**Background**

A contractor sprays crops for farms in hot, dusty country. It flies its own machines, carries them on pickups and pays for every repair. It needs a folding six-rotor spraying drone with a 25 litre tank. The maker will build 100 a year.

**Goals**

- Carry 25 kg of liquid, spray at least 3 L/min, and empty a full tank on one battery charge.
- Draw no more than 7 kW in loaded hover.
- Be folded or made ready by one person, without tools, within three minutes.
- Let the operator change a damaged arm or propeller in the field with hand tools.

**Constraints**

- Battery: the operator's existing set of two packs, each 205 x 91 x 70 mm, together 51.8 V, 22 Ah and 6.5 kg. It must come out without disturbing the tank.
- Folded: within 1.5 m across and 0.85 m high, standing on its own feet.
- Ready to fly: no more than 3.1 m across the propeller tips.
- Take-off mass: no more than 60 kg.
- Landing: 1.5 g with a full tank, with some sideways drift.
- Environment: outdoors, with dust and farm chemicals, and hosed down every day.
- Cost: parts and assembly within US$5,500, without battery and charger.

The maker is a small builder of light farm machinery. It cuts, bends, welds, machines, prints and assembles in house. It buys castings, forgings, extrusions, composites, plastic and rubber mouldings, springs, circuit boards and surface treatment from ordinary suppliers.

---

**What each rotor must lift**

I estimate 20.7 kg dry. With 6.5 kg of battery and 25 kg of liquid that makes 52.2 kg. I size the lift for 54 kg.

- Hover: 54 x 9.81 / 6 = 88 N per rotor.
- Full thrust, twice the weight for gusts and climbing: 177 N per rotor.
- Landing: 54 x 9.81 x 1.5 / 4 = 199 N per leg.

**Rotor size, folding and price**

| Choice | Taken | Alternative | Why it loses |
|---|---|---|---|
| Propeller | 900 mm | 750 mm | Ideal hover power rises by 900/750, or 20%, and the 7 kW limit goes |
| | | 1,000 mm | With the same 52 mm tip gap the span is 2 x 1,052 + 1,000 = 3,104 mm, over the limit |
| Fold | Arms hang down | Arms swing flat | Hinges stand 465 mm apart, but an arm is 553 mm long, so each pod lands on the next hinge |
| Fold pivot | Under the tube | Above it | Thrust would pull the joint open and load the latch on every flight |
| Arm tube | Aluminium | Carbon | Carbon saves about 75 g an arm, under 1% of take-off mass, and costs more |

The rotors stand 952 mm from the centre, so the span is 2 x (952 + 450) = 2,804 mm. A hanging arm reaches 559 mm below its pivot, which is 619 mm up. That sets the arms' plane at 650 mm and leaves nearly 60 mm to the floor.

The tank hangs between the legs. The battery lies in a tray on top of it, under the deck, and is held by a stretch strap and hook tape. The packs stand on 2 mm of hook tape, where the tray is 190 mm wide for two packs of 91 mm and about 220 mm long for their 205 mm. The nozzles, one under each rotor, fold inward, lower than the tank's floor.

**An arm that thrust closes**

The pivot lies 31 mm below the tube's axis. Full thrust gives 177 N x 0.493 m = 87 N m, which presses the seam faces together. Across 53.5 mm from pivot to upper edge this is 1.6 kN, and the 6 mm pivot bolt sees 1,600 / (2 x 28.3) = 28 MPa in double shear. The latch only removes play and holds the arm up on the ground. Its eccentric skirt has 0.5 mm of draw, and a stop ends its turn at dead centre. Friction on the bronze bushes brakes a falling arm.

- Tube, 40 x 1 mm, where it leaves the hinge: 177 N x 430 mm / 1,165 mm³ = 65 MPa.
- Root, 40 mm round with a 1.6 mm wall, where the round part begins: 177 N x 587 mm / 1,782 mm³ = 58 MPa nominal.

6061-T6 yields at about 240 MPa. A356 reaches about 165 MPa only when heat-treated to T6, which the model doesn't name yet and the root's order must. Fatigue at holes, clamp edges and casting flaws isn't shown; both pieces need a load-cycle test before release. I estimate the arm's first bending mode at 18 Hz. The rotors turn at 47 Hz in hover and pass through 18 Hz as they start.

**Drive: torque needed and torque available**

| Per rotor | Needed | Available |
|---|---|---|
| Hover, 2,800 rpm | 3.3 N m (estimate) | 3.5 N m rated |
| Full thrust | 7 N m (estimate) | 7 N m peak |
| Top speed | 4,200 rpm | 110 rpm/V x 51.8 V = 5,700 rpm unloaded |

The motor drives the hub directly. Two 6001 bearings carry a 12 mm shaft; the lower one takes the thrust. The bell's underside is a fan that pulls air through the stator. Hover takes 3.3 N m x 293 rad/s x 6 = 5.8 kW at the shafts, so motors and controllers together must reach 83% efficiency to stay at 7 kW.

The blades swing on their bolts, so they park along the arm and fly out straight. They are solid and up to 6.7 mm thick. I estimate 25 MPa at 4,200 rpm and no flutter below 4,700 rpm. Both need a spin test.

**Legs that also carry the tank**

Four 25 x 1 mm legs splay 22 degrees. A foot that slides freely bends its leg at the socket by 199 N x 220 mm = 44 N m, or 44,000 / 435 = 101 MPa. The lower plate holds the legs upright, so it is 3 mm thick against 2 mm for the upper one. With drift I estimate 180 MPa in it beside a socket.

**Processes for a hundred machines**

| Pieces | Material | Process and what it asks |
|---|---|---|
| Centre plates, controller plates, root inserts | 6061-T6 | Laser cut; flat outlines, inserts then cross-drilled |
| Radar bracket | 5052-H32 | Laser cut and bent |
| Arm roots | A356 | Investment cast; even wall, sides leaning 1.5 degrees |
| Arm tubes, legs, skids, brace, wands | 6061-T6 tube | Sawn, then drilled or milled |
| Hinges, levers, leg clamps, boxes, hubs, mounts | 6061-T6 | Milled; inside corners at cutter radius |
| Pod clamps | 6061-T6 | Sawn from profile, then milled; one section throughout |
| Leg sockets, motor bases and bells, brace plugs | 6061-T6 | Turned, then milled or drilled |
| Shafts; blade sleeves; pivot bushes | 420 and 303 stainless; phosphor bronze | Turned; shafts hardened and ground |
| Blades, two hands | PA6-GF30 | Injection moulded; drafted eye |
| Canopy, lower shell | ABS | Thermoformed; 4 degree sides |
| Tank | HDPE | Rotationally moulded; 3 mm wall, generous rounds |
| Skid tees, rim tabs | PA12 | Printed |
| Root collars | EPDM | Moulded |
| Holders, skid sleeves; cross strap | Foam; fabric | Cut |
| Lenses; power board | Acrylic; FR4 | Turned; etched, soldered and to be coated with potting resin |

The cost aim favours stock tube, flat plate and a rotational mould. The blades justify two injection moulds: the machines use 1,200 a year, and spares must match. The tank's mould takes no inserts, so the ear nuts cut into blind pockets and the pump's bosses are spin-welded. No screw reaches the liquid.

**Bought parts and spray rate**

Stators, magnet rings, speed controllers, pump, radars, avionics and fittings are bought; the motors' bases, bells and shafts are made. Six 110-015 tips pass about 0.57 L/min each near 2.8 bar, or 3.4 L/min together. The pump gives 5 L/min and is rated for 3.5 bar. A full tank lasts 25 / 3.4 = 7.4 minutes. The battery holds 51.8 x 22 = 1,140 Wh, or 9.8 minutes at 7 kW.

**Leads and hoses across the fold**

The motor leads run inside root, hinge and tube. They cross the hinge 24 mm above the pivot, so a 100 degree fold draws out 24 x 1.75 = 42 mm. Waves of spare lead in the root supply it. The spray hose loops out through the pivot's axis, so its length hardly changes. Hover takes 7,000 / 51.8 = 135 A from the battery. Its plugs bear 250 A steadily, and 450 A for 30 s against a 400 A peak.

**Assembly and field repair**

1. Fit the power board to the lower plate, lay on the six roots, and add lower shell and leg sockets.
2. Screw the upper plate down through the roots and tape on the avionics.
3. Fit tank, legs, brace, radars and skids.
4. Clamp the inboard hinge halves to the roots and build each arm on the bench. Pass its plug through hinge and root, push it home through a window in the upper plate, and pin the arm on.
5. Fit latches and hoses, then close the canopy.

With the canopy off, an arm is freed by its pivot bolt, power plug, signal lead and hose, whose tie on the root is cut. A root lifts out only after the upper plate, whose 36 screws undo from above. A blade is free once the hub bar's two bolts are out.

**Verdicts and weak spots**

| Target | Verdict |
|---|---|
| 25 kg of liquid | Lift sized for it; tank volume and flight to be tested |
| 3 L/min | 3.4 L/min by tip rating; to be tested with hose losses |
| One tank per charge | 7.4 against 9.8 minutes; to be flown |
| 7 kW in hover | To be tested |
| Ready in three minutes, no tools | No tools needed; time to be tested |
| Field repair with hand tools | Met; blades are changed in matched pairs |
| Battery fit and removal | Met: tray takes both packs, tank stays put |
| Folded 1.5 m across, 0.85 m high | Met: about 1.23 m with arms plumb, 1.34 m if they stop at 83 degrees; 0.74 m high |
| 3.1 m over the tips | Met: 2.80 m |
| 60 kg at take-off | 52.2 kg estimated; to be weighed |
| 1.5 g landing with drift | Not shown: leg 101 MPa on four feet, 202 MPa if one skid lands first, against 240 MPa yield; drift must be added to the sum, then tested |
| Dust, chemicals and hosing | Not met until the hinge mouths are covered, the avionics and plugs are sealed and the power board is potted; potted controllers, HDPE tank and the open motors, whose fans draw dust through them, to be tested |
| US$5,500 | Not costed; stock tube, flat plates and the tank's process serve it, but all parts and assembly must be priced before release |
| 100 a year | Processes chosen for it |

The first of these weak spots stays open until its test, and calls for a stronger motor if that fails; the others must be changed before release for flight:

- The motors have 6% in hand in hover and nothing above full thrust. Both needs are estimates, so torque and winding heat must be measured in hot air before release.
- The main supply has no fuse, because a blown one would drop the craft. It must get a sealed one beside the battery's plus plug that bears the 400 A peak, blows only at a short and can break the packs' short-circuit current. That current, the fuse's size and mount, and a path for the plus lead clear of the pump's and flow meter's leads have still to be worked out.
- No switch reports an open latch, so the pilot must check all six. Each hinge must get a sealed switch that lets the motors start only with the arm up and its lever shut. A lever also turns to its shut angle while its arm hangs, so how the switch senses both, where it sits and how its lead runs have still to be worked out.
- A hanging arm leaves its leads open to spray and hosing at the hinge. Both hinge mouths need a cover through which the leads can slide; its shape has still to be worked out.
- The lower shell's leg openings stay open as drains, so they also admit spray. Against water from here and from the hinges, a coat of potting resin must cover the power board's faces, pins and lead ends; only its screw seats and the sockets' mouths stay bare. The avionics must still be of sealed kinds, and the plugs of board, avionics and motors be sealed too, which costs more. The kinds of plug and the room for them have still to be worked out, as the motor plugs must pass through hinge and root.

The model doesn't have these changes yet: it still lacks the main fuse, the latch switches, the hinge covers, the power board's coat, the sealed avionics and the sealed plugs.

design.py (build123d, millimetres) builds the pieces and their assembly, and ends with product, the parts list, where each made piece names the folder of its shop programs. Its other words: bodies: what moves as one, the first standing still; joins: how the copies of a body hold; joints: a tree, each at 0 in the pose drawn; stops: copies that meet at the end of a range; cables: drawn only; order: each copy with the way it comes from, and how far; show: about six seconds of the product at work; carries: the load of its use; yearly: how many are made in a year; spec: the ratings, loads, sizes and flows of such a product; drives: what moves each axis; tools: tool points with their payload; balances: it walks, flies, swims or balances; tolerances: datums, sizes and fits that matter, by piece. Part 1 of 4:

FILE: design.py
"""Folding six-rotor crop sprayer, 25 litres, standing folded for transport with no battery in its tray."""

import math
from functools import cache

from build123d import *


# ---- Layout. An arm's own frame: x outward from the hinge seam, z along the thrust.
ARM_COUNT = 6
DECK_Z = 650                                   # the arms' plane above the floor
SEAM_R = 465                                   # centre to hinge seam
PIVOT_X, PIVOT_Z = -6, -31
FOLD_STOP = 100
FOLDS = (92, 85, 83, 98, 94, 95)               # how far each arm hangs down
LEVER_ANGLES = (-80, 125, 15, 25, 155, 40)     # 0 is open, LATCH_SHUT locked
HOLDER_X = (170, 150, 152, 152, 164, 144)      # where each foam holder sits on its tube
MOTOR_X = 487
TUBE_D, TUBE_WALL, TUBE_FROM, TUBE_TO = 40, 1, 8, 533
SLIP, LEAD_IN = 0.1, 0.8                       # a slit clamp's bore is so much wider than its tube, and chamfered so deep

# ---- Threads: pitch, clearance hole, cap head diameter and height, key
PITCH = {3: 0.5, 4: 0.7, 5: 0.8, 6: 1}
CLEAR = {3: 3.4, 4: 4.5, 5: 5.5, 6: 6.6}
CAP_HEAD = {3: (5.5, 3, 2.5), 4: (7, 4, 3), 5: (8.5, 5, 4), 6: (10, 6, 5)}
BUTTON_HEAD = {3: (5.7, 1.65, 2), 4: (7.6, 2.2, 2.5), 5: (9.5, 2.75, 3), 6: (10.5, 3.3, 4)}
LOCKNUT = {4: (7, 3.2, 5), 5: (8, 4.7, 6.2)}
PILOT_PITCHES = 3                              # a blind tap hole is drilled so much deeper
RUBBER_GRIP = 0.3                              # a grommet is so much larger than its hole

# ---- Canopy and lower shell, from the seam between them
CANOPY_WALL, SHELL_WALL, SHELL_DRAFT, SHELL_CORNER, SEAM_GAP, PAINT_T = 1.5, 2, 4, 5, 1.5, 0.08
SEAL_WEB, SEAL_LIP, SEAL_T = 2.2, 8, 1.5       # the seam squeezes the seal's web by a third; its lip stands behind both rims
SHELL_R, NOSE_Y = 189, 204
SHELL_FACE = (-32, 49)                         # a slanted arm's face, across that arm
SHELL_SIDE = ((170, -56), (SHELL_R, -35))
CROWN_SPAN = 220
# Each tier of the top: ribs (x, height at the middle, drop at the ends), and the foot of its step
TOP_RIBS = ((0, 90, 62), (9, 88, 60), (68, 89, 51), (90, 83, 51), (118, 76, 51), (160, 60, 51))
MID_RIBS = ((60, 72, 36), (124, 66, 36), (156, 58, 36), (200, 42, 36))
LOW_RIBS = ((100, 50, 26), (168, 44, 26), (200, 34, 26))
TOP_STEP, TOP_STEP_Z, TOP_STEP_LEAN = ((76, -230), (97, -32), (127, 17), (108, 115), (68, 230)), 64, 30
MID_STEP, MID_STEP_Z, MID_STEP_LEAN = ((112, -230), (126, -120), (143, -58), (170, 1), (136, 96), (108, 230)), 42, 46
BELLY_KNEE, BELLY_DEPTH, BELLY_SCALE = 27, 58, 0.77
CHIN = ((-NOSE_Y, -4), (-189, -BELLY_KNEE), (-148, -BELLY_DEPTH))
STATUS_D, RIM_SCREW_X, RIM_SCREW_Z, RIM_HOLE = 10, 42, 8, 3.2
TAB_W, TAB_T, TAB_UP, TAB_DOWN, TAB_PILOT = 20, 6, 14, 18, 2.3
SHELL_SPACER_R, LEG_WINDOW_X, LEG_WINDOW_D = 76, 131, 39
LEAD_HOLES, LEAD_HOLE_D = ((88, -51), (-88, -51)), 30
MANIFOLD_X, MANIFOLD_HOLE_Y = 66, 24

# ---- Centre plates and arm roots, along an arm from the centre
PLATE_T, PLATE_R, PLATE_EAR, PLATE_WAIST = 2, 176, 33, 160
LOWER_PLATE_T = 3                                                   # it also holds the legs upright
LOWER_BAY_D, RELIEF_D, RELIEF_Y = 84, 52, 120
BAY_FROM, BAY_TO, BAY_RIB = 46, 84, 20                              # a window over each motor plug
ROOT_FROM, ROOT_RAMP, ROOT_STEP, ROOT_BLEND, ROOT_ROUND = 85, 174, 182, 235, 365
ROOT_BLOCK, ROOT_BEAM, ROOT_CORNER, ROOT_DRAFT = (56, 44), (52, 40), 6, 1.5
ROOT_WALL = 1.6
ROOT_SCREW_X, ROOT_SCREW_Y, CLINCH_HOLE = (100, 132, 164), 16, 5.4
INSERT_T, INSERT_END, INSERT_WINDOW, GLUE_LINE = 8, 6, (23, 30), 0.1
COLLAR_FROM, COLLAR_LIP, COLLAR_GROOVE, COLLAR_NECK, COLLAR_RIM = 183, 2, 4.5, 1.5, 3.5

# ---- Hinge
HINGE_L, HINGE_AF, HINGE_W = 57, 45, 50
FIXED_FLANGE, FIXED_SEAT, FIXED_MOUTH = 12, 10, 33
MOVING_FLANGE, MOVING_MOUTH, MOVING_TOP = 4, 36, 24
FLARE, FLARE_DROP = 2, 4.5                                             # each mouth is flared below, where the leads bend over it
LUG_X, LUG_Y, LUG_L, LUG_H, LUG_OUT, LUG_R = 49, 27, 10, 14, 31.5, 4
SLIT_W, SLIT_L, LOCATOR_X = 1.5, 28, 24
EAR_GAP, KNUCKLE_W, KNUCKLE_R, HEEL, RIB_FILLET = 37, 32, 8, 12, 6.5
EAR_FOOT, EAR_R, EAR_FILLET = -41, 5.5, 2.2
PIVOT_D, BUSH_D, BUSH_L, BUSH_FLANGE, EAR_PLAY = 6, 9, 10, 13, 0.04
BUSH_LIP = (EAR_GAP - KNUCKLE_W - EAR_PLAY) / 2                        # the pivot nut springs the ears in by this play, and is set for 4 N m of drag, which brakes a falling arm
POST_D, POST_FROM, POST_TO, POST_FILLET = 10, 17, 32, 2.2
CATCH_IN, CATCH_OUT, CATCH_CROWN, CATCH_W, CATCH_TO, CATCH_FOOT = 5.3, 9, 6, 11, 31.3, (14, 27.5)
CUP_D, CUP_FROM, CUP_TO = 25, 28, 37
CAM_R, CAM_THROW, CAM_GATE = 9.7, 1.2, 14
LEVER_RANGE, STOP_R, STOP_D, STOP_H, STOP_PLAY = (-90, 180), 6.7, 3, 1.8, 0.1      # a tooth on the post, in a groove of the lever, stops it at dead centre
DETENT_R, DETENT_ANGLES, DIMPLE = 11.2, range(90, 181, 15), (2, 0.6)   # a ball plunger beside the catch clicks into dimples under the cup
PLUNGER_D, PLUNGER_L, PLUNGER_BALL, PLUNGER_GRIP = 3, 4, 2.4, 0.09
LEVER_L, LEVER_HUB, LEVER_UNDER, LEVER_EYES = 42, 14, 38.5, ((32, 11, 4), (40, 7, 3))
SPINDLE_L, PIVOT_WASHER = 12, 1.6
WAVE_T, WAVE_GAP = 0.5, 0.7                                            # wave washer DIN 137, drawn flat, and the gap in which it presses
LEVER_TO = POST_TO + SPINDLE_L - WAVE_GAP
# The lever's angle at which the cam meets the catch. It has 0.5 of draw left to take up 0.35 of tolerance and play, and locks itself from a friction of 0.07.
LATCH_SHUT = round(math.degrees(math.acos((CAM_THROW ** 2 + (CATCH_OUT - CATCH_CROWN) ** 2 - (CAM_R - CATCH_CROWN) ** 2) / (2 * CAM_THROW * (CATCH_OUT - CATCH_CROWN)))))

# ---- Pod
CLAMP_FROM, CLAMP_TO, CLAMP_D, CLAMP_TOP = 441, TUBE_TO, 45, 22
PAD_W, PAD_FROM, JAW_W, JAW_TO, JAW_SLIT = 45, 12, 18, -35, 2
JAW_SCREW_X, JAW_SCREW_Z = (454, 483, 514), -28
CLAMP_SLOT_X, CLAMP_SLOT = (468, 516), (6, 22)
POD_LOCATOR_X, POD_LOCATOR_HOLE = 492, 3.2                          # a screw in each side clocks the pod on its tube
PAD_SCREWS = [(x, y) for x in (452, 496) for y in (-18, 18)]
PAD_WINDOW_X, PAD_WINDOW = 474, (38, 24, 6)
LEAD_PORT_X, LEAD_PORT = 511, (28, 16)                              # passes the XT90 plug
BOX_FROM, BOX_TO, BOX_W, BOX_R, BOX_FLOOR, BOX_TOP, BOX_BEVEL = 405, 531, 66, 6, 2, 50, 2.5
BOX_WALL, BOX_CEILING, BOX_BOSS, BOX_FILLET = 2, 3, 7, 3.2
BOX_SCREWS = [(x, y) for x in (411, 468, 525) for y in (-28.5, 28.5)]
BOX_GROOVE_X, BOX_GROOVE = (414, 421, 428), (3, 48, 1.5)
FOOT_D, FOOT_Z, FOOT_PCD, SHAFT_WELL = 56, 49, 42, 17
PHASE_R, PHASE_PORT, PHASE_PITCH = 23, (17, 7), 4.8                 # for three 12 AWG leads
MOTOR_D, BASE_TOP, BASE_DISH = 104, 58.5, ((30, 55), (51, 56.5))
VENT_COUNT, VENT_W, VENT_FROM, VENT_TO = 24, 4.4, 35, 46
STATOR_D, STATOR_BORE, STATOR_Z, STATOR_L, STATOR_STOP, PRESS = 96, 34, 62.5, 16, 37, 0.04
KNURL_GRIP, KNURL_TO, TOWER_PLAY = 0.08, 73.5, 0.06                 # the stator grips on a knurl under the upper bearing
BEARING_D, BEARING_W, BEARING_Z, BEARING_LAND = 28, 8, (53, 75), 25                 # bearing 6001, sealed, C3
BEARING_SEAT = BEARING_D - 0.02                                                     # N7 seat for the lower bearing 6001, which takes the thrust
BEARING_SLIDE, PRELOAD_GAP = BEARING_D + 0.02, 1.5                                  # G7 seat for the upper one, which floats on a wave spring
RING_FROM, RING_TO, RING_BORE, AIR_GAP = 59.5, 81.5, 101, 0.5
BELL_SPIGOT, BELL_ROOM, BELL_UNDER, BELL_TOP = 79.5, 97, 84.5, 91
FAN_COUNT, FAN_W = 12, 14                                           # channels that open in the bell's rim
FAN_EYE, FAN_FROM = 60, 82.3                                        # the vanes between them
BELL_CROWN = ((52, 86), (49, 87), (26, 88.5), (24, BELL_TOP))
SHAFT_D, SHAFT_HEAD, SHAFT_HEAD_T, SHAFT_END, SHAFT_TAP = 12, 18, 3, 53.5, 13
JOURNAL_D, SHAFT_FILLET = SHAFT_D + 0.01, 0.5                       # m5 journal for bearing 6001
LENS_D, LENS_L, LENS_SPIGOT, LENS_WALL, LENS_NOSE = 44, 20, 7, 3, 8
LENS_SEAT = TUBE_D - 2 * TUBE_WALL - 2 * GLUE_LINE                  # bonded into the tube's end
DRAIN_D = 4                                                         # a hanging tube drains over the lens's rim, through the clamp's slit
DRAIN_X = TUBE_TO - LENS_SPIGOT - DRAIN_D / 2

# ---- Propeller
HUB_PCD, HUB_FLANGE, HUB_W, HUB_SEAT, HUB_BOSS, HUB_PILLAR = 36, 95, 36, 102, 24, (16, 28)
HUB_PILOT = SHAFT_HEAD_T + 0.2
BOLT_Y, BAR_T, BAR_W, BAR_SINK, BAR_SINK_D = 36, 6, 22, 2, 11
SLEEVE_D, SLEEVE_BORE, PAD_D, PAD_T = 10, 6.2, 22, 2                # each blade lies between two hard washers
DAMPER_BORE, DAMPER_CORD, DAMPER_GROOVE = 16, 1.5, (2.1, 1.1)       # an O-ring under the lower one, squeezed a fifth, presses them together
BLADE_L, BLADE_EYE, BLADE_T, BLADE_PITCH, BLADE_DROOP = 414, 36, 6.7, 279, 16
BLADE_CONE = 2                                 # the shank rises along the resultant of lift and pull, so that it hardly bends
BLADE_BORE, BLADE_DRAFT, BLADE_PLAY = SLEEVE_D + 0.1, 3, 0.1
BLADE_Z, BAR_FROM = HUB_SEAT + BLADE_PLAY + PAD_T + BLADE_T / 2, HUB_SEAT + BLADE_PLAY + 2 * PAD_T + BLADE_T
BLADE_PARK = (3, 1)                            # how far the two parked blades lean together
BLADE_SWING = 34                               # folded outward, a blade meets the hub's pillar so far past the arm's line
# Distance from the bolt, leading edge, trailing edge, thickness, share of the full twist.
# As thick as the mould allows. Solid and moist, the blade bears 15 MPa in hover and 25 at 4200 rpm, and is free of flutter to 4700 rpm.
BLADE_ROWS = ((10, 16, -16, 6.2, 0), (22, 16, -16, 6.4, 0), (45, 17, -22, 6.6, 0.4), (80, 19, -30, 6.6, 0.85), (120, 20, -35, 6.5, 1),
              (200, 19, -32, 5.6, 1), (290, 16, -25, 4.3, 1), (360, 13, -18, 3, 1), (395, 9, -14, 2.2, 1), (BLADE_L, 3, -12, 1.8, 1))
HOLDER_T, HOLDER_GRIP, HOLDER_PARK = 20, 39, 53
HOLDER_OUTLINE = ((15, -12), (20, -58), (120, -60), (120, 74), (10, 90), (-28, 84), (-62, 42), (-74, 4), (-62, -42), (-40, -62), (-20, -46), (-15, -12))
HOLDER_SLOT = (80, 107, -46, 59)

# ---- Wand
WAND_D, WAND_WALL, WAND_FROM, WAND_TO, WAND_PORT_Z, WAND_PORT = 18, 1, -42, -186, -95.5, (7, 13)
MOUNT_L, MOUNT_W, MOUNT_T, MOUNT_D, MOUNT_TO = 50, 24, 5, 23, -82
MOUNT_BORE = WAND_D + 0.1
MOUNT_SCREWS = ((-19, 5), (19, 5))
WAND_SLIT = (2.5, 16)                          # lets the hose clamp close the wand on the nozzle's shank
NOZZLE_Z, NOZZLE_CAP_Z = -200, -219
FEED_HOSE, FEED_BORE, FEED_BEND = 6, 4, 20
NOZZLE_SHANK, PUSH_FIT = 20, 14                # the feed hose goes so deep into the push-fits of reducer and nozzle
TIE_ROOT, TIE_X, TIE_W, TIE_T, HOSE_D = 372, (86, 288), 3.6, 1.2, 8
REDUCER_AT, REDUCER_TILT = (434, 0, -66), 33

# ---- Landing gear
LEG_D, LEG_WALL, LEG_SPLAY, LEG_Y = 25, 1, 22, 75
LEG_CHAMFER = 0.5                              # leads the leg through its clamps
SKID_X, SKID_Z, SKID_L, SOCK_D, SOCK_WALL, SOCK_L = 366, 20, 520, 40, 8, 130
SOCKET_D, SOCKET_L, SOCKET_DEPTH, SOCKET_PCD, CROSS_BOLT = 32, 66, 44, 20, 14
TEE_D, TEE_W, TEE_L, TEE_SEAT, TEE_PLAY = 33, 60, 58, 15, 0.3
GRIP_T, GRIP_W, GRIP_L, GRIP_TAB, GRIP_EYE, GRIP_JAW, GRIP_PINCH = 12, 34, 40, (40, 22), 30, (30, 14), 25
BRACE_D, BRACE_Z, BRACE_L = 20, 171, 560
BRACE_PLUG_L = 23
RADAR_AT, RADAR_GRIP_Z, RADAR_SCREWS = (-214, -92, 184), 225, [(x, z) for x in (-44, 44) for z in (-14, 14)]
BRACKET_T, BRACKET_L, BRACKET_DOWN, BRACKET_FLANGE = 3, 106, 64, 30
TERRAIN_X, TERRAIN_SCREWS = 200, (-30, 30)
LEG_TIE_Z, LEG_TIE_BEARING, LEG_LEADS = (440, 505), 55, 6.5      # leads and hose are tied down the front legs, outside and behind

# ---- Tank. Each lump is bounded by faces (a point, its outward normal), mirrored left and right.
TANK_WALL, TANK_TOP, TRAY_Z, EAR_Z, TANK_FLOOR, TANK_REAR, PUMP_LEAN = 3, 468, 430, 364, 187, 245, 30
PUMP_FOOT = (0, -158, 245)
TANK_BODY = (((0, 0, TANK_TOP), (0, 0, 1)), ((138, 0, TANK_TOP), (5, 0, 2)), ((178, 0, 0), (1, 0, 0)), ((178, 0, 335), (5, 0, -2)), ((0, 0, 272), (0, 0, -1)),
             ((0, -170, 422), (0, -6, 5)), ((0, -222, 0), (0, -1, 0)), ((0, -240, 296), (0, -1, -3)), ((156, -155, 385), (12, -6, 5)), ((128, -222, 350), (2, -1, 0)), ((112, -222, 296), (6, -4, -4)),
             ((0, TANK_REAR, 0), (0, 1, 0)), ((130, TANK_REAR, 0), (3, 1, 0)), ((0, 124, TANK_TOP), (0, 3, 10)), ((0, TANK_REAR, 310), (0, 1, -2)))
TANK_BELLY = (((0, 0, 320), (0, 0, 1)), ((0, 0, TANK_FLOOR), (0, 0, -1)), ((143, 0, 0), (1, 0, 0)), ((126, 0, 232), (5, 0, -3)), ((78, 0, 192), (4, 0, -5)),
              (PUMP_FOOT, (0, -math.cos(math.radians(PUMP_LEAN)), -math.sin(math.radians(PUMP_LEAN)))), ((0, 170, 250), (0, 3, -2)))
TANK_RIB = (((0, 0, 443), (0, 0, 1)), ((64, 0, 0), (1, 0, 0)), ((0, -166, 443), (0, -7, 5)), ((0, -242, 0), (0, -1, 0)), ((0, 0, 312), (0, 0, -1)), ((0, -124, 0), (0, 1, 0)))
TANK_BUMPER = (((0, 0, 334), (0, 0, 1)), ((0, -248, 0), (0, -1, 0)), ((104, -248, 0), (2, -1, 0)), ((118, -220, 0), (4, -1, 0)), ((0, 0, 296), (0, 0, -1)), ((0, -180, 0), (0, 1, 0)))
TANK_EARS = (((0, 0, EAR_Z), (0, 0, 1)), ((208, 0, EAR_Z), (2, 0, 1)), ((217, 0, 0), (1, 0, 0)), ((217, 0, 336), (1, 0, -2)), ((0, 0, 306), (0, 0, -1)),
             ((217, -84, 0), (2, -3, 0)), ((217, 84, 0), (2, 3, 0)), ((0, -124, 0), (0, -1, 0)), ((0, 124, 0), (0, 1, 0)))
# The tray takes two packs of 205 x 91 x 70 side by side, between its rear wall and the rib
TANK_TRAY = (((0, 0, TRAY_Z), (0, 0, -1)), ((98, 0, TRAY_Z), (3, 0, -1)), ((0, 102, TRAY_Z), (0, 4, -1)), ((0, -300, 0), (0, -1, 0)), ((0, 0, 520), (0, 0, 1)))
TANK_ROUND, LUMP_ROUND, TANK_BLEND, TRAY_RIM, NECK_RIM = 14, 9, 8, 10, 6
NECK_D, NECK_L, NECK_CORNER = 134, 150, 20                          # round in front, square behind so that it leaves the mould
NECK_Y, NECK_TO, NECK_LEAN = 265, 520, 35                           # the neck leans aft, so that its mouth is open to the sky
NECK_MOUTH, CAP_D, NECK_RING, NECK_THREAD, NECK_PITCH = 96, 120, 22, 18, 3
SUMP_Y, OUTLET_D = -53, 16
PUMP_SCREWS, PUMP_AXIS, PUMP_PORT = [(x, z) for x in (-40, 40) for z in (6, -34)], 30, -94
STRAP_W, STRAP_T, STRAP_X, STRAP_FROM, STRAP_TO, STRAP_Y = 20, 2, 46, -112, 86, -16
# The roto mould takes no inserts: the ears' nuts cut their thread in blind moulded pockets, and the pump's are closed bosses, spin-welded in
NUT_D, NUT_L, NUT_FLANGE, NUT_PROUD, NUT_POCKET = 8, 14, 12, 1, (7.2, 17)
BOSS_D, BOSS_L, BOSS_FLANGE, BOSS_PROUD = 14, 12, 24, 2
MAIN_HOSE, MAIN_BORE = 12, 8
BULB_AT, METER_AT = (199, -114, 138), (154, SUMP_Y, 134)
METER_L, METER_BODY, METER_STOP = 90, 40, 26
SUCTION_LOOP = ((334, -70), 40)                                     # centre and radius of the hose's turn round the leg

# ---- Electrics on and between the plates
BOARD_D, BOARD_T, BOARD_SPACER, BOARD_HOLE_R, BOARD_HOLE, SOCKET_R = 116, 3, 8, 51, 3.2, 44
BOARD_HOLE_ANGLES, SHELL_SPACER_ANGLES = (30, 150, 270), (30, 90, 150, 270)
BATTERY_PADS, BATTERY_BEARING, LEAD_HOLE = (9.5, 37), 330, 7.5      # radius of the plus and the minus lead's pad
FEED_R, FEED_ANGLES = 36, (90, 210, 270)
SOCKET_PINS, FEED_PINS = (SOCKET_R, 10.9, 3.8), (FEED_R, 5, 2.7)    # XT90 and XT30 pins: radius, pitch and hole
MODULE_R, BATTERY_LEAD, MOTOR_LEAD, LEAD_TIE_R = 122, 9, 4.5, 70
RECEIVER_FOOT_D, RECEIVER_FOOT_H = 40, 15                           # the compass stands in the tail, on a foot, away from battery and motor leads

UP, DOWN = Vector(0, 0, 1), Vector(0, 0, -1)
OUT, ACROSS = Vector(1, 0, 0), Vector(0, 1, 0)
ON_BASE = (Align.CENTER, Align.CENTER, Align.MIN)


# ---------------------------------------------------------------- modelling helpers

def sin(degrees):
    return math.sin(math.radians(degrees))


def cos(degrees):
    return math.cos(math.radians(degrees))


def tan(degrees):
    return math.tan(math.radians(degrees))


def polar(radius, angle, across=0):
    return radius * cos(angle) - across * sin(angle), radius * sin(angle) + across * cos(angle)


def mirrored(points):
    """A closed outline from its right half."""
    return [*points, *[(-x, y) for x, y in reversed(points) if abs(x) > 1e-6]]


def inset(points, distance):
    """An anticlockwise outline with every side moved inward."""
    moved = []
    for before, corner, after in zip([points[-1], *points], points, [*points[1:], points[0]]):
        a, b = ((Vector(*q) - Vector(*p)).normalized() for p, q in ((before, corner), (corner, after)))
        shift = UP.cross(a + b) * (distance / (1 + a.dot(b)))
        moved.append((corner[0] + shift.X, corner[1] + shift.Y))
    return moved


def face_of(points, plane=Plane.XY):
    return plane * Face(Wire.make_polygon([Vector(*p) for p in points]))


def rod(diameter, start, way, length, mode=Mode.ADD):
    add(Solid.make_cylinder(diameter / 2, length, Plane(Vector(*start), z_dir=way)), mode=mode)


def slab(xs, ys, zs, mode=Mode.ADD):
    add(Solid.make_box(*(abs(b - a) for a, b in (xs, ys, zs)), Plane((min(xs), min(ys), min(zs)))), mode=mode)


def holes(diameter, mouths, way, depth):
    add([Solid.make_cylinder(diameter / 2, depth, Plane(Vector(*mouth), z_dir=way)) for mouth in mouths], mode=Mode.SUBTRACT)


def blind_taps(size, mouths, way, depth):
    holes(size, mouths, way, depth)
    holes(size - PITCH[size], mouths, way, depth + PILOT_PITCHES * PITCH[size])


def lead_in(diameter, mouth, way, size=LEAD_IN):
    """Chamfers the mouth of a bore that runs along way."""
    add(Solid.make_cone(diameter / 2 + size, diameter / 2 - 0.5, size + 0.5, Plane(Vector(*mouth), z_dir=way)), mode=Mode.SUBTRACT)


def oblong(size, start, length, turn=0, mode=Mode.SUBTRACT):
    """A slot with round ends, upward from start."""
    with BuildSketch(mode=Mode.PRIVATE) as outline:
        SlotOverall(*size, rotation=turn)
    extrude(Pos(*start) * outline.sketch, length, dir=UP, mode=mode)


def turned(profile, plane=Plane.XY, mode=Mode.ADD):
    """Revolves (radius, height) points about the plane's normal."""
    add(plane * Solid.revolve(face_of(profile, Plane.XZ), 360, Axis.Z), mode=mode)


def round_hollows(radius):
    """Gives the inside corners of the sketch in hand the radius that a cutter leaves."""
    offset(amount=radius, kind=Kind.INTERSECTION)
    offset(amount=-radius, kind=Kind.ARC)


def creases(shape, least=3):
    """The edges along which two faces meet at more than least degrees."""
    sides = {}
    for face in shape.faces():
        for edge in face.edges():
            sides.setdefault(edge, []).append(face)
    return [edge for edge, pair in sides.items() if len(pair) == 2 and pair[0].normal_at(edge @ 0.5).get_angle(pair[1].normal_at(edge @ 0.5)) > least]


def seat(point, way):
    """The place of a screw, nut or washer whose z runs along way."""
    return Location(Plane(Vector(*point), z_dir=way))


# ---------------------------------------------------------------- canopy and lower shell

FRONT_QUARTER = [(0, -NOSE_Y), *[polar(SHELL_R, -60, across) for across in SHELL_FACE], *SHELL_SIDE]
SHELL_PLAN = mirrored([*FRONT_QUARTER, *[(x, -y) for x, y in reversed(FRONT_QUARTER)]])
NOSE_WAY = (Vector(*FRONT_QUARTER[1]) - Vector(*FRONT_QUARTER[0])).normalized()
RIM_POINT = Vector(*FRONT_QUARTER[0]) + NOSE_WAY * (RIM_SCREW_X / NOSE_WAY.X)
# On the seam at each rim screw, x pointing out of the shell
RIM_FRAMES = [Location(Plane((sx * RIM_POINT.X, sy * RIM_POINT.Y, 0), x_dir=(sx * NOSE_WAY.Y, -sy * NOSE_WAY.X, 0), z_dir=UP)) for sy in (1, -1) for sx in (1, -1)]
RIM_SCREW = seat((-RIM_SCREW_Z * tan(SHELL_DRAFT), 0, RIM_SCREW_Z), (cos(SHELL_DRAFT), 0, sin(SHELL_DRAFT)))
CHIN_WAY = (Vector(0, *CHIN[2]) - Vector(0, *CHIN[1])).normalized()
STATUS_SEAT = seat((Vector(0, *CHIN[1]) + Vector(0, *CHIN[2])) / 2, CHIN_WAY.cross(OUT))
SHELL_SPACERS = [polar(SHELL_SPACER_R, angle) for angle in SHELL_SPACER_ANGLES]
LEG_WINDOWS = [(sx * LEG_WINDOW_X, sy * LEG_Y) for sx in (1, -1) for sy in (-1, 1)]
MANIFOLD_HOLES = [(sx * MANIFOLD_X, sy * MANIFOLD_HOLE_Y) for sx in (1, -1) for sy in (-1, 1)]
SEAL_FROM = SHELL_WALL + SEAL_LIP / 2 * tan(SHELL_DRAFT)
NOTCH = (ROOT_BEAM[0] + 2 * COLLAR_NECK, ROOT_BEAM[1] + 2 * COLLAR_NECK, 8)


def leaning_wall(plan, at_z, lean, wall, heights):
    rims = [face_of(inset(plan, wall / cos(lean) + (z - at_z) * tan(lean)), Plane.XY.offset(z)).outer_wire() for z in heights]
    return Solid.make_loft(rims, ruled=True)


def crown(ribs, wall):
    """A vault through arched ribs, mirrored left and right."""
    sections = []
    for x, height, drop in [*[(-x, height, drop) for x, height, drop in reversed(ribs) if x], *ribs]:
        top = height - wall * 1.04
        ends = [Vector(x, side * CROWN_SPAN, top - drop) for side in (-1, 1)]
        feet = [Vector(x, side * CROWN_SPAN, -40) for side in (1, -1)]
        arch = Edge.make_three_point_arc(ends[0], (x, 0, top), ends[1])
        sections.append(Wire([arch, *Wire.make_polygon([ends[1], *feet, ends[0]], close=False).edges()]))
    return Solid.make_loft(sections, ruled=True)


def canopy_form(wall=0, skirt=0):
    """The canopy as a solid, its skin moved in by wall."""
    sides = leaning_wall(SHELL_PLAN, 0, SHELL_DRAFT, wall, (-skirt, 100))
    sides = sides.fillet(SHELL_CORNER, [e for e in sides.edges() if e.bounding_box().size.Z > 1])
    with BuildPart() as form:
        add(crown(LOW_RIBS, wall))
        add(crown(MID_RIBS, wall) & leaning_wall(mirrored(MID_STEP), MID_STEP_Z, MID_STEP_LEAN, wall, (15, 75)))
        add(crown(TOP_RIBS, wall) & leaning_wall(mirrored(TOP_STEP), TOP_STEP_Z, TOP_STEP_LEAN, wall, (20, 95)))
        add(sides, mode=Mode.INTERSECT)
    return form.part


def belly_form(wall=0, skirt=0):
    """The lower shell as a solid, its skin moved in by wall."""
    knee = inset(SHELL_PLAN, BELLY_KNEE * tan(SHELL_DRAFT))
    floor = [(x * BELLY_SCALE, y * BELLY_SCALE) for x, y in knee]
    lean = math.degrees(math.atan2(SHELL_R * (1 - BELLY_SCALE), BELLY_DEPTH - BELLY_KNEE))
    rims = [(inset(SHELL_PLAN, wall - skirt * tan(SHELL_DRAFT)), skirt), (inset(knee, wall), -BELLY_KNEE + wall * tan(lean / 2)), (inset(floor, wall * tan(45 - lean / 2)), wall - BELLY_DEPTH)]
    with BuildPart() as form:
        add(Solid.make_loft([face_of(plan, Plane.XY.offset(z)).outer_wire() for plan, z in rims], ruled=True))
        for upper, lower in zip(CHIN, CHIN[1:]):
            normal = (Vector(0, *lower) - Vector(0, *upper)).normalized().cross(OUT)
            split(bisect_by=Plane(Vector(0, *upper) - normal * wall, z_dir=normal), keep=Keep.BOTTOM)
    return form.part


def root_notches():
    with BuildSketch(Plane.YZ.offset(COLLAR_FROM)) as notch:
        RectangleRounded(*NOTCH)
    cutter = Solid.extrude(notch.sketch.face(), OUT * 12)
    return [cutter.rotate(Axis.Z, 60 * k) for k in range(ARM_COUNT)]


def make_canopy():
    with BuildPart() as canopy:
        add(canopy_form(skirt=-SEAM_GAP / 2))
        add(canopy_form(CANOPY_WALL, skirt=5), mode=Mode.SUBTRACT)
        add(root_notches(), mode=Mode.SUBTRACT)
        for frame in RIM_FRAMES:
            screw = Plane(frame * RIM_SCREW)
            holes(RIM_HOLE, [screw.origin + screw.z_dir], -screw.z_dir, 5)
    return canopy.part


def make_lower_shell():
    with BuildPart() as shell:
        add(belly_form(skirt=-SEAM_GAP / 2))
        add(belly_form(SHELL_WALL, skirt=5), mode=Mode.SUBTRACT)
        add(root_notches(), mode=Mode.SUBTRACT)
        holes(LEG_WINDOW_D, [(*p, -BELLY_DEPTH) for p in LEG_WINDOWS], UP, BELLY_DEPTH - BELLY_KNEE)
        holes(LEAD_HOLE_D, [(*p, -BELLY_DEPTH) for p in LEAD_HOLES], UP, SHELL_WALL)
        holes(CLEAR[4], [(*p, -BELLY_DEPTH) for p in SHELL_SPACERS + MANIFOLD_HOLES], UP, SHELL_WALL)
        lamp = Plane(STATUS_SEAT)
        holes(STATUS_D, [lamp.origin + lamp.z_dir], -lamp.z_dir, 5)
    return shell.part


def make_rim_tab():
    """Glued inside the lower shell; it bridges the seal and takes a rim screw."""
    with BuildPart() as tab:
        with BuildSketch(Plane.XZ):
            groove, floor, back = SEAL_LIP / 2 + 0.2, -SEAL_FROM - SEAL_T - 0.1, -SHELL_WALL - TAB_T - 1
            walls = ((-TAB_DOWN, SHELL_WALL), (-groove, SHELL_WALL), (groove, CANOPY_WALL), (TAB_UP, CANOPY_WALL))
            skin = [(-wall - GLUE_LINE / 2 - abs(z) * tan(SHELL_DRAFT), z) for z, wall in walls]
            Polygon(*skin[:2], (floor, -groove), (floor, groove), *skin[2:], (back, TAB_UP), (back, 0), (skin[0][0] - 2.5, -TAB_DOWN), align=None)
        extrude(amount=TAB_W / 2, both=True)
        holes(TAB_PILOT, [RIM_SCREW.position], -Plane(RIM_SCREW).z_dir, 12)
    return tab.part


def seam_seal(bearing):
    """A length of T-section sponge strip, from one root collar to the next."""
    with BuildPart() as strip:
        for outer, height in ((0.1, SEAL_WEB), (SEAL_FROM, SEAL_LIP)):
            extrude(face_of(inset(SHELL_PLAN, outer)) - face_of(inset(SHELL_PLAN, SEAL_FROM + SEAL_T)), height / 2, both=True)
        add(root_notches(), mode=Mode.SUBTRACT)
    return strip.solids().sort_by_distance((*polar(SHELL_R, bearing), 0))[0]


# ---------------------------------------------------------------- centre frame

PLATE_GAP = ROOT_BLOCK[1] / 2
ROOT_HOLES = [(x, side * ROOT_SCREW_Y) for side in (-1, 1) for x in ROOT_SCREW_X]
PLATE_HOLES = [polar(x, 60 * k, y) for k in range(ARM_COUNT) for x, y in ROOT_HOLES]
BOARD_HOLES = [polar(BOARD_HOLE_R, angle) for angle in BOARD_HOLE_ANGLES]
PLATE_UNDER = PLATE_GAP + LOWER_PLATE_T
LEG_TOP_Z = DECK_Z - PLATE_UNDER


def leg_x(z):
    return SKID_X - (z - SKID_Z) * tan(LEG_SPLAY)


SOCKET_HOLES = [polar(SOCKET_PCD / 2, 45 + 90 * k) for k in range(4)]
SOCKET_SCREWS = [(sx * leg_x(LEG_TOP_Z) + x, sy * LEG_Y + y) for sx in (1, -1) for sy in (-1, 1) for x, y in SOCKET_HOLES]


def plate_blank(root_hole):
    corners = [p for k in range(ARM_COUNT) for p in (polar(PLATE_R, 60 * k, -PLATE_EAR), polar(PLATE_R, 60 * k, PLATE_EAR), polar(PLATE_WAIST, 60 * k + 30))]
    with BuildSketch() as blank:
        Polygon(*corners, align=None)
        fillet(blank.vertices(), 8)
        with Locations(*PLATE_HOLES):
            Circle(root_hole / 2, mode=Mode.SUBTRACT)
    return blank.sketch


def make_upper_plate():
    blank = plate_blank(CLEAR[4])
    with BuildPart() as plate:
        extrude(blank, PLATE_T)
        with BuildSketch() as bays:
            Circle(BAY_TO)
            Circle(BAY_FROM, mode=Mode.SUBTRACT)
            with PolarLocations(BAY_TO, ARM_COUNT, start_angle=30):
                Rectangle(BAY_TO, BAY_RIB, mode=Mode.SUBTRACT)
            fillet(bays.vertices(), 6)
        extrude(amount=PLATE_T, mode=Mode.SUBTRACT)
    return plate.part


def make_lower_plate():
    blank = plate_blank(CLINCH_HOLE)
    with BuildPart() as plate:
        extrude(blank, LOWER_PLATE_T)
        holes(CLEAR[4], SOCKET_SCREWS + SHELL_SPACERS, UP, LOWER_PLATE_T)
        holes(CLEAR[3], BOARD_HOLES, UP, LOWER_PLATE_T)
        holes(LEAD_HOLE_D, LEAD_HOLES, UP, LOWER_PLATE_T)
        holes(LOWER_BAY_D, [(0, 0)], UP, LOWER_PLATE_T)
        holes(RELIEF_D, [(0, side * RELIEF_Y) for side in (-1, 1)], UP, LOWER_PLATE_T)
    return plate.part


def root_section(x, size, corner, roundness=0, diameter=TUBE_D):
    """A rounded rectangle whose sides lean in from the parting, blended by roundness into a circle."""
    w, h = size[0] / 2, size[1] / 2
    side = w - (h - corner) * tan(ROOT_DRAFT)
    square = [(w, 0), ((w + side) / 2, (h - corner) / 2), (side, h - corner), (side - corner + corner * cos(45), h - corner + corner * sin(45)), (side - corner, h), (0, h)]
    circle = [polar(diameter / 2, angle) for angle in (0, 17, 34, 45, 56, 90)]
    quarter = [Vector(x, *p) * (1 - roundness) + Vector(x, *q) * roundness for p, q in zip(square, circle)]
    upper = quarter + [Vector(x, -p.Y, p.Z) for p in quarter[-2::-1]]
    points = upper + [Vector(x, p.Y, -p.Z) for p in upper[-2::-1]]
    spans = [points[k:k + 3] for k in range(0, len(points) - 1, 2)]
    return Wire([Edge.make_three_point_arc(*s) if (s[1] - s[0]).cross(s[2] - s[0]).length > 1e-6 else Edge.make_line(s[0], s[2]) for s in spans])


def root_blend(section, stations=8):
    steps = [k / stations for k in range(stations + 1)]
    return Solid.make_loft([section(ROOT_BLEND + t * (ROOT_ROUND - ROOT_BLEND), (1 - cos(180 * t)) / 2) for t in steps])


ROOT_TO = SEAM_R - FIXED_SEAT


def root_form(wall=0, past=0):
    """A root as a solid, its skin moved in by wall and both ends drawn out by past."""
    def section(x, size, share=0):
        return root_section(x, [side - 2 * wall for side in size], ROOT_CORNER - wall, share, TUBE_D - 2 * wall)
    with BuildPart() as form:
        add(Solid.make_loft([section(ROOT_FROM - past, ROOT_BLOCK), section(ROOT_RAMP, ROOT_BLOCK), section(ROOT_STEP, ROOT_BEAM), section(ROOT_BLEND, ROOT_BEAM)], ruled=True))
        add(root_blend(lambda x, share: section(x, ROOT_BEAM, share)))
        extrude(Face(section(ROOT_ROUND, ROOT_BEAM, 1)), ROOT_TO + past - ROOT_ROUND, dir=OUT)
    return form.part


def make_arm_root():
    outside, inside = root_form(), root_form(ROOT_WALL, 1)
    with BuildPart() as root:
        add(outside)
        add(inside, mode=Mode.SUBTRACT)
        holes(CLEAR[4], [(*p, PLATE_GAP) for p in ROOT_HOLES], DOWN, 2 * PLATE_GAP)
        holes(CLEAR[3], [(SEAM_R - LOCATOR_X, 0, TUBE_D / 2)], DOWN, 8)
    return root.part


INSERT_EDGE = PLATE_GAP - ROOT_WALL - GLUE_LINE


def root_insert_blank():
    with BuildSketch() as blank:
        with Locations((ROOT_SCREW_X[1], 0)):
            RectangleRounded(ROOT_SCREW_X[-1] - ROOT_SCREW_X[0] + 2 * INSERT_END, 2 * INSERT_EDGE, 1.5)
        with Locations(*[((a + b) / 2, 0) for a, b in zip(ROOT_SCREW_X, ROOT_SCREW_X[1:])]):
            RectangleRounded(*INSERT_WINDOW, 5, mode=Mode.SUBTRACT)
    return blank.sketch


def make_root_insert():
    """Bonded into a root; the plate screws pass through its posts, which keep them from crushing it."""
    blank = root_insert_blank()
    with BuildPart() as insert:
        extrude(blank, INSERT_T)
        holes(CLEAR[4], [(x, -INSERT_EDGE, INSERT_T / 2) for x in ROOT_SCREW_X], ACROSS, 2 * INSERT_EDGE)
    return insert.part


def collar_skin():
    with BuildPart() as skin:
        for start, length, rim in ((0, COLLAR_LIP, COLLAR_RIM), (COLLAR_LIP, COLLAR_GROOVE, COLLAR_NECK), (COLLAR_LIP + COLLAR_GROOVE, COLLAR_LIP, COLLAR_RIM)):
            with BuildSketch(Plane.YZ.offset(start)):
                RectangleRounded(ROOT_BEAM[0] + 2 * rim, ROOT_BEAM[1] + 2 * rim, NOTCH[2] - COLLAR_NECK + rim)
            extrude(amount=length)
    return skin.part


def make_root_collar():
    skin = collar_skin()
    with BuildPart() as collar:
        add(skin)
        extrude(Face(root_section(0, ROOT_BEAM, ROOT_CORNER)), 2 * COLLAR_LIP + COLLAR_GROOVE, dir=OUT, mode=Mode.SUBTRACT)
    return collar.part


def make_power_board():
    with BuildPart() as board:
        Cylinder(BOARD_D / 2, BOARD_T, align=ON_BASE)
        holes(BOARD_HOLE, BOARD_HOLES, UP, BOARD_T)
        holes(LEAD_HOLE, [polar(radius, BATTERY_BEARING) for radius in BATTERY_PADS], UP, BOARD_T)
        for (radius, pitch, hole), angles in ((SOCKET_PINS, range(0, 360, 60)), (FEED_PINS, FEED_ANGLES)):
            holes(hole, [polar(radius, angle, side * pitch / 2) for angle in angles for side in (-1, 1)], UP, BOARD_T)
    return board.part


# ---------------------------------------------------------------- hinge and latch

FLAT = HINGE_AF / 2
FACET = FLAT * tan(22.5)


def hinge_clamp(way, seat_at):
    """The slit far end of a hinge half: two pinch lugs, the tube's seat and a locating screw."""
    with BuildSketch(Plane.XY.offset(-LUG_H / 2)) as lugs:
        with Locations((way * LUG_X, 0)):
            RectangleRounded(LUG_L, 2 * LUG_OUT, LUG_R)
    extrude(lugs.sketch, LUG_H)
    holes(TUBE_D + SLIP, [(way * HINGE_L, 0, 0)], OUT * -way, HINGE_L - seat_at)
    lead_in(TUBE_D + SLIP, (way * HINGE_L, 0, 0), OUT * -way)
    slab((way * HINGE_L, way * (HINGE_L - SLIT_L)), (-LUG_OUT, LUG_OUT), (-SLIT_W / 2, SLIT_W / 2), Mode.SUBTRACT)
    pinches = [(way * LUG_X, side * LUG_Y, 0) for side in (-1, 1)]
    holes(CLEAR[4], pinches, UP, LUG_H)
    holes(4, pinches, DOWN, LUG_H)
    holes(3, [(way * LOCATOR_X, 0, FLAT)], DOWN, 5)


def make_fixed_hinge():
    with BuildPart() as half:
        with BuildSketch(Plane.YZ):
            RegularPolygon(FLAT, 8, major_radius=False, rotation=22.5)
        extrude(amount=-HINGE_L)
        with BuildSketch(Plane.YZ):
            Polygon(*mirrored([(EAR_GAP / 2, -FLAT), (EAR_GAP / 2, EAR_FOOT), (HINGE_W / 2, EAR_FOOT), (HINGE_W / 2, FACET), (HINGE_W / 2 - FLAT + FACET, FLAT)]), align=None)
            round_hollows(EAR_FILLET)
        extrude(amount=-FIXED_FLANGE)
        fillet(half.edges().filter_by(Axis.Y).group_by(Axis.Z)[0], EAR_R)
        with BuildSketch(Plane.XY.offset(POST_FROM)):
            Circle(POST_D / 2)
            Rectangle(POST_D, 2 * POST_D, align=(Align.MAX, Align.CENTER))
            round_hollows(POST_FILLET)
        extrude(amount=FLAT - POST_FROM)
        with BuildSketch(Plane.XY.offset(FLAT)):
            Circle(POST_D / 2)
            flank = math.degrees(math.acos((STOP_D - POST_D) / 2 / STOP_R))
            (post_x, post_y), (tooth_x, tooth_y) = polar(POST_D / 2, flank), polar(STOP_D / 2, flank)
            Polygon((post_x, post_y), (tooth_x - STOP_R, tooth_y), (tooth_x - STOP_R, -tooth_y), (post_x, -post_y), align=None)
        extrude(amount=POST_TO - FLAT)
        rod(STOP_D, (-STOP_R, 0, FLAT), UP, POST_TO + STOP_H - FLAT)
        hinge_clamp(-1, FIXED_SEAT)
        holes(FIXED_MOUTH, [(0, 0, 0)], -OUT, FIXED_SEAT)
        lead_in(FIXED_MOUTH - 2 * FLARE_DROP, (0, 0, -FLARE_DROP), -OUT, FLARE)
        holes(5, [(0, 0, POST_TO)], DOWN, POST_TO)
        holes(PIVOT_D, [(PIVOT_X, -HINGE_W / 2, PIVOT_Z)], ACROSS, HINGE_W)
    return half.part


def knuckle_profile():
    """Knuckle and rib from the side; the heel meets the fixed half at the end of the fold."""
    pivot = Vector(PIVOT_X, PIVOT_Z)
    heel = [pivot + Vector(*polar(-FLAT - PIVOT_Z, 90 + FOLD_STOP, along)) for along in (1, HEEL)]
    with BuildSketch(Plane.XZ) as profile:
        with Locations((PIVOT_X, PIVOT_Z)):
            Circle(KNUCKLE_R)
        Polygon((PIVOT_X, PIVOT_Z + KNUCKLE_R), *[(p.X, p.Y) for p in (pivot + Vector(*polar(KNUCKLE_R, 75 + FOLD_STOP)), *heel)], (PIVOT_X, heel[1].Y), (HINGE_L, -FLAT), (HINGE_L, 2 * FLAT), (0, 2 * FLAT), (0, PIVOT_Z + KNUCKLE_R), align=None)
    return profile.sketch


def make_moving_hinge():
    profile = knuckle_profile()
    with BuildPart() as half:
        with BuildSketch(Plane.YZ):
            Polygon(*mirrored([(FACET, -2 * FLAT), (FACET, -FLAT), (FLAT, -FACET), (FLAT, FACET), (FACET, FLAT)]), align=None)
            round_hollows(RIB_FILLET)
        extrude(amount=HINGE_L)
        with BuildSketch(Plane.YZ):
            low = HINGE_W / 2 - KNUCKLE_W / 2 + FACET + 2
            Polygon(*mirrored([(KNUCKLE_W / 2, -2 * FLAT), (KNUCKLE_W / 2, -low), (HINGE_W / 2, -FACET - 2), (HINGE_W / 2, FACET + 1), (FACET + 2, MOVING_TOP)]), align=None)
            round_hollows(RIB_FILLET)
        extrude(amount=MOVING_FLANGE)
        slab((3 * PIVOT_X, 0), (-KNUCKLE_W / 2, KNUCKLE_W / 2), (-2 * FLAT, -FLAT))
        extrude(profile, HINGE_W, both=True, mode=Mode.INTERSECT)
        with BuildSketch(Plane.XY.offset(FLAT)):
            with Locations((CATCH_OUT - CATCH_CROWN, 0)):
                Circle(CATCH_CROWN)
            Rectangle(CATCH_OUT, CATCH_W, align=(Align.MIN, Align.CENTER), mode=Mode.INTERSECT)
        extrude(amount=CATCH_TO - FLAT)
        slab((0, CATCH_FOOT[0]), (-CATCH_W / 2, CATCH_W / 2), (FLAT, CATCH_FOOT[1]))
        with BuildSketch(Plane.XY.offset(POST_FROM - 1)):
            Circle(CATCH_IN)
            Polygon((0, -CATCH_IN * 1.45), (CATCH_IN * 0.7, -CATCH_IN * 0.7), (CATCH_IN * 0.7, CATCH_IN * 0.7), (0, CATCH_IN * 1.45), align=None)
        extrude(amount=CATCH_TO, mode=Mode.SUBTRACT)
        hinge_clamp(1, TUBE_FROM)
        holes(MOVING_MOUTH, [(0, 0, 0)], OUT, TUBE_FROM)
        lead_in(MOVING_MOUTH - 2 * FLARE_DROP, (0, 0, -FLARE_DROP), OUT, FLARE)
        holes(PLUNGER_D, [(DETENT_R, 0, CATCH_FOOT[1])], DOWN, PLUNGER_L)
        holes(BUSH_D, [(PIVOT_X, -HINGE_W / 2, PIVOT_Z)], ACROSS, HINGE_W)
    return half.part


BUSH_BORE = PIVOT_D + 0.05
BUSH_PROFILE = [(BUSH_D / 2 - 0.3, -BUSH_L), (BUSH_D / 2 + 0.015, -BUSH_L + 0.6), (BUSH_D / 2 + 0.015, 0), (BUSH_FLANGE / 2, 0), (BUSH_FLANGE / 2, BUSH_LIP - LEAD_IN), (BUSH_FLANGE / 2 - LEAD_IN, BUSH_LIP)]
DIMPLES = [(*polar(DETENT_R, -angle), CUP_FROM) for angle in DETENT_ANGLES]


def make_pivot_bush():
    with BuildPart() as bush:
        turned([(BUSH_BORE / 2, -BUSH_L), *BUSH_PROFILE, (BUSH_BORE / 2, BUSH_LIP)])
    return bush.part


def make_latch_lever():
    """Its eccentric skirt draws the outer half by the catch until the seam faces press; the gate lets the catch out."""
    with BuildPart() as lever:
        rod(CUP_D, (0, 0, CUP_FROM), UP, CUP_TO - CUP_FROM)
        with BuildSketch(Plane.XY.offset(CUP_TO)):
            Circle(LEVER_HUB / 2)
            Rectangle(LEVER_L - 2, 6, align=(Align.MIN, Align.CENTER))
            for x, outside, _ in LEVER_EYES:
                with Locations((x, 0)):
                    Circle(outside / 2)
            round_hollows(2.2)
        extrude(amount=LEVER_TO - CUP_TO)
        slab((CUP_D / 2 + 1, 2 * LEVER_L), (-LEVER_HUB, LEVER_HUB), (CUP_TO, LEVER_UNDER), Mode.SUBTRACT)
        with BuildSketch(Plane.XY.offset(CUP_FROM)):
            with Locations((CAM_THROW, 0)):
                Circle(CAM_R)
            Rectangle(CUP_D, CAM_GATE, align=(Align.MIN, Align.CENTER))
        extrude(amount=POST_TO - CUP_FROM, mode=Mode.SUBTRACT)
        with BuildSketch(Plane.XY.offset(POST_TO)):
            with BuildLine(mode=Mode.PRIVATE) as track:
                play = math.degrees(STOP_PLAY / STOP_R)
                CenterArc((0, 0), STOP_R, 180 - LEVER_RANGE[1] + play, LEVER_RANGE[1] - LEVER_RANGE[0] - 2 * play)
            SlotArc(track.edges()[0], STOP_D + 2 * STOP_PLAY)
        extrude(amount=STOP_H + 2 * STOP_PLAY, dir=UP, mode=Mode.SUBTRACT)
        add([Solid.make_cone(DIMPLE[0] / 2, 0, DIMPLE[1], Plane(spot)) for spot in DIMPLES], mode=Mode.SUBTRACT)
        holes(BUSH_BORE, [(0, 0, LEVER_TO)], DOWN, LEVER_TO)
        for x, _, bore in LEVER_EYES:
            holes(bore, [(x, 0, LEVER_TO)], DOWN, LEVER_TO)
    return lever.part


# ---------------------------------------------------------------- tubes

LEG_L = (LEG_TOP_Z - SKID_Z) / cos(LEG_SPLAY)      # skid's axis to the lower plate
LEG_TO = LEG_L - SOCKET_L + SOCKET_DEPTH
LEG_BOLTS = (TEE_L - CROSS_BOLT, LEG_L - SOCKET_L + CROSS_BOLT)
SKID_BOLTS = [side * (LEG_Y + TEE_W / 2 - 7) for side in (-1, 1)]
BRACE_GRIP_Z = BRACE_Z + BRACE_D / 2 + GRIP_T / 2
BRACE_BOLTS = [side * (leg_x(BRACE_GRIP_Z) - GRIP_EYE) for side in (-1, 1)]


def pipe(diameter, wall, start, way, length):
    rod(diameter, start, way, length)
    holes(diameter - 2 * wall, [start], way, length)

def make_arm_tube():
    with BuildPart() as tube:
        pipe(TUBE_D, TUBE_WALL, (TUBE_FROM, 0, 0), OUT, TUBE_TO - TUBE_FROM)
        holes(CLEAR[3], [(LOCATOR_X, 0, 0)], UP, TUBE_D)
        holes(POD_LOCATOR_HOLE, [(POD_LOCATOR_X, -TUBE_D, 0)], ACROSS, 2 * TUBE_D)
        holes(DRAIN_D, [(DRAIN_X, 0, 0)], DOWN, TUBE_D)
        oblong(LEAD_PORT, (LEAD_PORT_X, 0, 0), TUBE_D)
    return tube.part


def make_wand():
    with BuildPart() as wand:
        pipe(WAND_D, WAND_WALL, (0, 0, WAND_TO), UP, WAND_FROM - WAND_TO)
        with BuildSketch(Plane.YZ):
            with Locations((0, WAND_PORT_Z)):
                SlotOverall(WAND_PORT[1], WAND_PORT[0], rotation=90)
        extrude(amount=-WAND_D, mode=Mode.SUBTRACT)
        with BuildSketch(Plane.XZ):
            with Locations((0, WAND_TO)):
                SlotOverall(2 * WAND_SLIT[1], WAND_SLIT[0], rotation=90)
        extrude(amount=-WAND_D, mode=Mode.SUBTRACT)
    return wand.part


def make_leg():
    with BuildPart() as leg:
        pipe(LEG_D, LEG_WALL, (0, 0, TEE_SEAT), UP, LEG_TO - TEE_SEAT)
        chamfer(leg.edges().filter_by(GeomType.CIRCLE).group_by(SortBy.RADIUS)[-1], LEG_CHAMFER)
        holes(CLEAR[4], [(0, -LEG_D, z) for z in LEG_BOLTS], ACROSS, 2 * LEG_D)
    return leg.part


def make_skid():
    with BuildPart() as skid:
        pipe(LEG_D, LEG_WALL, (0, -SKID_L / 2, 0), ACROSS, SKID_L)
        holes(CLEAR[4], [(-LEG_D, y, 0) for y in SKID_BOLTS], OUT, 2 * LEG_D)
    return skid.part


def make_skid_sleeve():
    with BuildPart() as sleeve:
        pipe(SOCK_D, SOCK_WALL, (0, -SOCK_L / 2, 0), ACROSS, SOCK_L)
    return sleeve.part


def make_cross_brace():
    with BuildPart() as brace:
        pipe(BRACE_D, LEG_WALL, (-BRACE_L / 2, 0, 0), OUT, BRACE_L)
        holes(CLEAR[5], [(x, 0, -BRACE_D) for x in BRACE_BOLTS], UP, 2 * BRACE_D)
        holes(CLEAR[4], [(TERRAIN_X + x, 0, -BRACE_D) for x in TERRAIN_SCREWS], UP, 2 * BRACE_D)
    return brace.part


BRACE_PLUG_R = BRACE_D / 2 - LEG_WALL - GLUE_LINE
BRACE_PLUG_PROFILE = [(BRACE_PLUG_R - 0.5, -BRACE_PLUG_L / 2), (BRACE_PLUG_R, 0.5 - BRACE_PLUG_L / 2), (BRACE_PLUG_R, BRACE_PLUG_L / 2 - 0.5), (BRACE_PLUG_R - 0.5, BRACE_PLUG_L / 2)]
BRACE_PLUGS = [*[TERRAIN_X + x for x in TERRAIN_SCREWS], *BRACE_BOLTS]


def make_brace_plug():
    """Bonded into the brace at each bolt, which then clamps through solid metal."""
    with BuildPart() as plug:
        turned([(0, -BRACE_PLUG_L / 2), *BRACE_PLUG_PROFILE, (0, BRACE_PLUG_L / 2)])
        holes(CLEAR[5], [(-BRACE_D, 0, 0)], OUT, 2 * BRACE_D)
    return plug.part


# ---------------------------------------------------------------- pod

PAD_TAP, BOX_TAP, JAW_TAP = 7.2, 9, 8.2
BOX_UNDER = CLAMP_TOP + BOX_FLOOR
FOOT_HOLES = [polar(FOOT_PCD / 2, 45 + 90 * k) for k in range(4)]
HUB_HOLES = [polar(HUB_PCD / 2, 45 + 90 * k) for k in range(4)]


def pod_clamp_section(bore=TUBE_D + SLIP):
    with BuildSketch() as section:
        Circle(CLAMP_D / 2)
        with Locations((0, PAD_FROM)):
            Rectangle(PAD_W, CLAMP_D, align=(Align.CENTER, Align.MIN))
        Rectangle(JAW_W, -JAW_TO, align=(Align.CENTER, Align.MAX))
        with Locations((0, CLAMP_TOP)):
            Rectangle(CLAMP_D, 2 * CLAMP_D, align=(Align.CENTER, Align.MIN), mode=Mode.SUBTRACT)
        fillet(section.vertices(), 1)
        Circle(bore / 2, mode=Mode.SUBTRACT)
    return section.sketch


def make_pod_clamp():
    section = Plane.YZ.offset(CLAMP_FROM) * pod_clamp_section()
    with BuildPart() as clamp:
        extrude(section, CLAMP_TO - CLAMP_FROM)
        lead_in(TUBE_D + SLIP, (CLAMP_FROM, 0, 0), OUT)
        holes(3, [(POD_LOCATOR_X, -CLAMP_D, 0)], ACROSS, 2 * CLAMP_D)
        with BuildSketch(Plane.XZ):
            with Locations(*[(x, 0) for x in CLAMP_SLOT_X]):
                SlotOverall(CLAMP_SLOT[1], CLAMP_SLOT[0], rotation=90)
        extrude(amount=CLAMP_D, both=True, mode=Mode.SUBTRACT)
        slab((CLAMP_FROM, CLAMP_TO), (-JAW_SLIT / 2, JAW_SLIT / 2), (JAW_TO, 0), Mode.SUBTRACT)
        jaws = [(x, 0, JAW_SCREW_Z) for x in JAW_SCREW_X]
        holes(CLEAR[4], jaws, ACROSS, JAW_W)
        holes(4, jaws, -ACROSS, JAW_W)
        blind_taps(4, [(*p, CLAMP_TOP) for p in PAD_SCREWS], DOWN, PAD_TAP)
        blind_taps(4, [(MOTOR_X + x, y, JAW_TO) for x, y in MOUNT_SCREWS], UP, JAW_TAP)
        oblong(LEAD_PORT, (LEAD_PORT_X, 0, 0), CLAMP_TOP)
        with BuildSketch(Plane((PAD_WINDOW_X, 0, 0))):
            RectangleRounded(*PAD_WINDOW)
        extrude(amount=CLAMP_TOP, mode=Mode.SUBTRACT)
    return clamp.part


def box_outline():
    with BuildSketch() as outline:
        with Locations(((BOX_FROM + BOX_TO) / 2, 0)):
            RectangleRounded(BOX_TO - BOX_FROM, BOX_W, BOX_R)
    return outline.sketch


def make_controller_plate():
    outline = box_outline()
    with BuildPart() as plate:
        extrude(outline, BOX_FLOOR)
        holes(CLEAR[3], BOX_SCREWS, UP, BOX_FLOOR)
        holes(CLEAR[4], PAD_SCREWS, UP, BOX_FLOOR)
        oblong(LEAD_PORT, (LEAD_PORT_X, 0, 0), BOX_FLOOR)
    return plate.part


def make_controller_box():
    outline = Plane.XY.offset(BOX_UNDER) * box_outline()
    with BuildPart() as box:
        extrude(outline, BOX_TOP - BOX_UNDER)
        chamfer(box.edges().group_by(Axis.Z)[-1], BOX_BEVEL)
        with BuildSketch(Plane.XY.offset(BOX_UNDER)) as room:
            with Locations(((BOX_FROM + BOX_TO) / 2, 0)):
                Rectangle(BOX_TO - BOX_FROM - 2 * BOX_WALL, BOX_W - 2 * BOX_WALL)
            with Locations(*[(x + (x - BOX_SCREWS[2][0]) / 20, y * 1.1) for x, y in BOX_SCREWS]):
                Circle(BOX_BOSS + 0.5, mode=Mode.SUBTRACT)
            fillet(room.vertices(), BOX_FILLET + 1)
        extrude(amount=BOX_TOP - BOX_CEILING - BOX_UNDER, mode=Mode.SUBTRACT)
        with BuildSketch(Plane.XY.offset(BOX_TOP)):
            with Locations(*[(x, 0) for x in BOX_GROOVE_X]):
                SlotOverall(BOX_GROOVE[1], BOX_GROOVE[0] + 0.5, rotation=90)
        extrude(amount=-BOX_GROOVE[2], mode=Mode.SUBTRACT)
        holes(FOOT_D + 0.1, [(MOTOR_X, 0, FOOT_Z)], UP, BOX_TOP)
        holes(SHAFT_WELL, [(MOTOR_X, 0, BOX_TOP)], DOWN, BOX_CEILING)
        oblong(PHASE_PORT, (MOTOR_X - PHASE_R, 0, BOX_TOP - BOX_CEILING), BOX_CEILING, 90)
        holes(CLEAR[4], [(MOTOR_X + x, y, BOX_TOP) for x, y in FOOT_HOLES], DOWN, BOX_CEILING)
        blind_taps(3, [(*p, BOX_UNDER) for p in BOX_SCREWS], UP, BOX_TAP)
    return box.part


TOWER_TOP, TOWER_R, KNURL_R = BEARING_Z[1] + BEARING_W, (STATOR_BORE - TOWER_PLAY) / 2, (STATOR_BORE + KNURL_GRIP) / 2
BASE_UNDERSIDE = [(FOOT_D / 2 - 0.3, FOOT_Z), (FOOT_D / 2, FOOT_Z + 0.3), (FOOT_D / 2, BOX_TOP + 0.5), *BASE_DISH]
BASE_TOPSIDE = [(BASE_DISH[1][0], BASE_TOP), (STATOR_STOP / 2, BASE_TOP), (STATOR_STOP / 2, STATOR_Z), (KNURL_R, STATOR_Z), (KNURL_R, KNURL_TO),
                (TOWER_R, KNURL_TO + 0.5), (TOWER_R, TOWER_TOP - 1), (TOWER_R - 0.4, TOWER_TOP)]
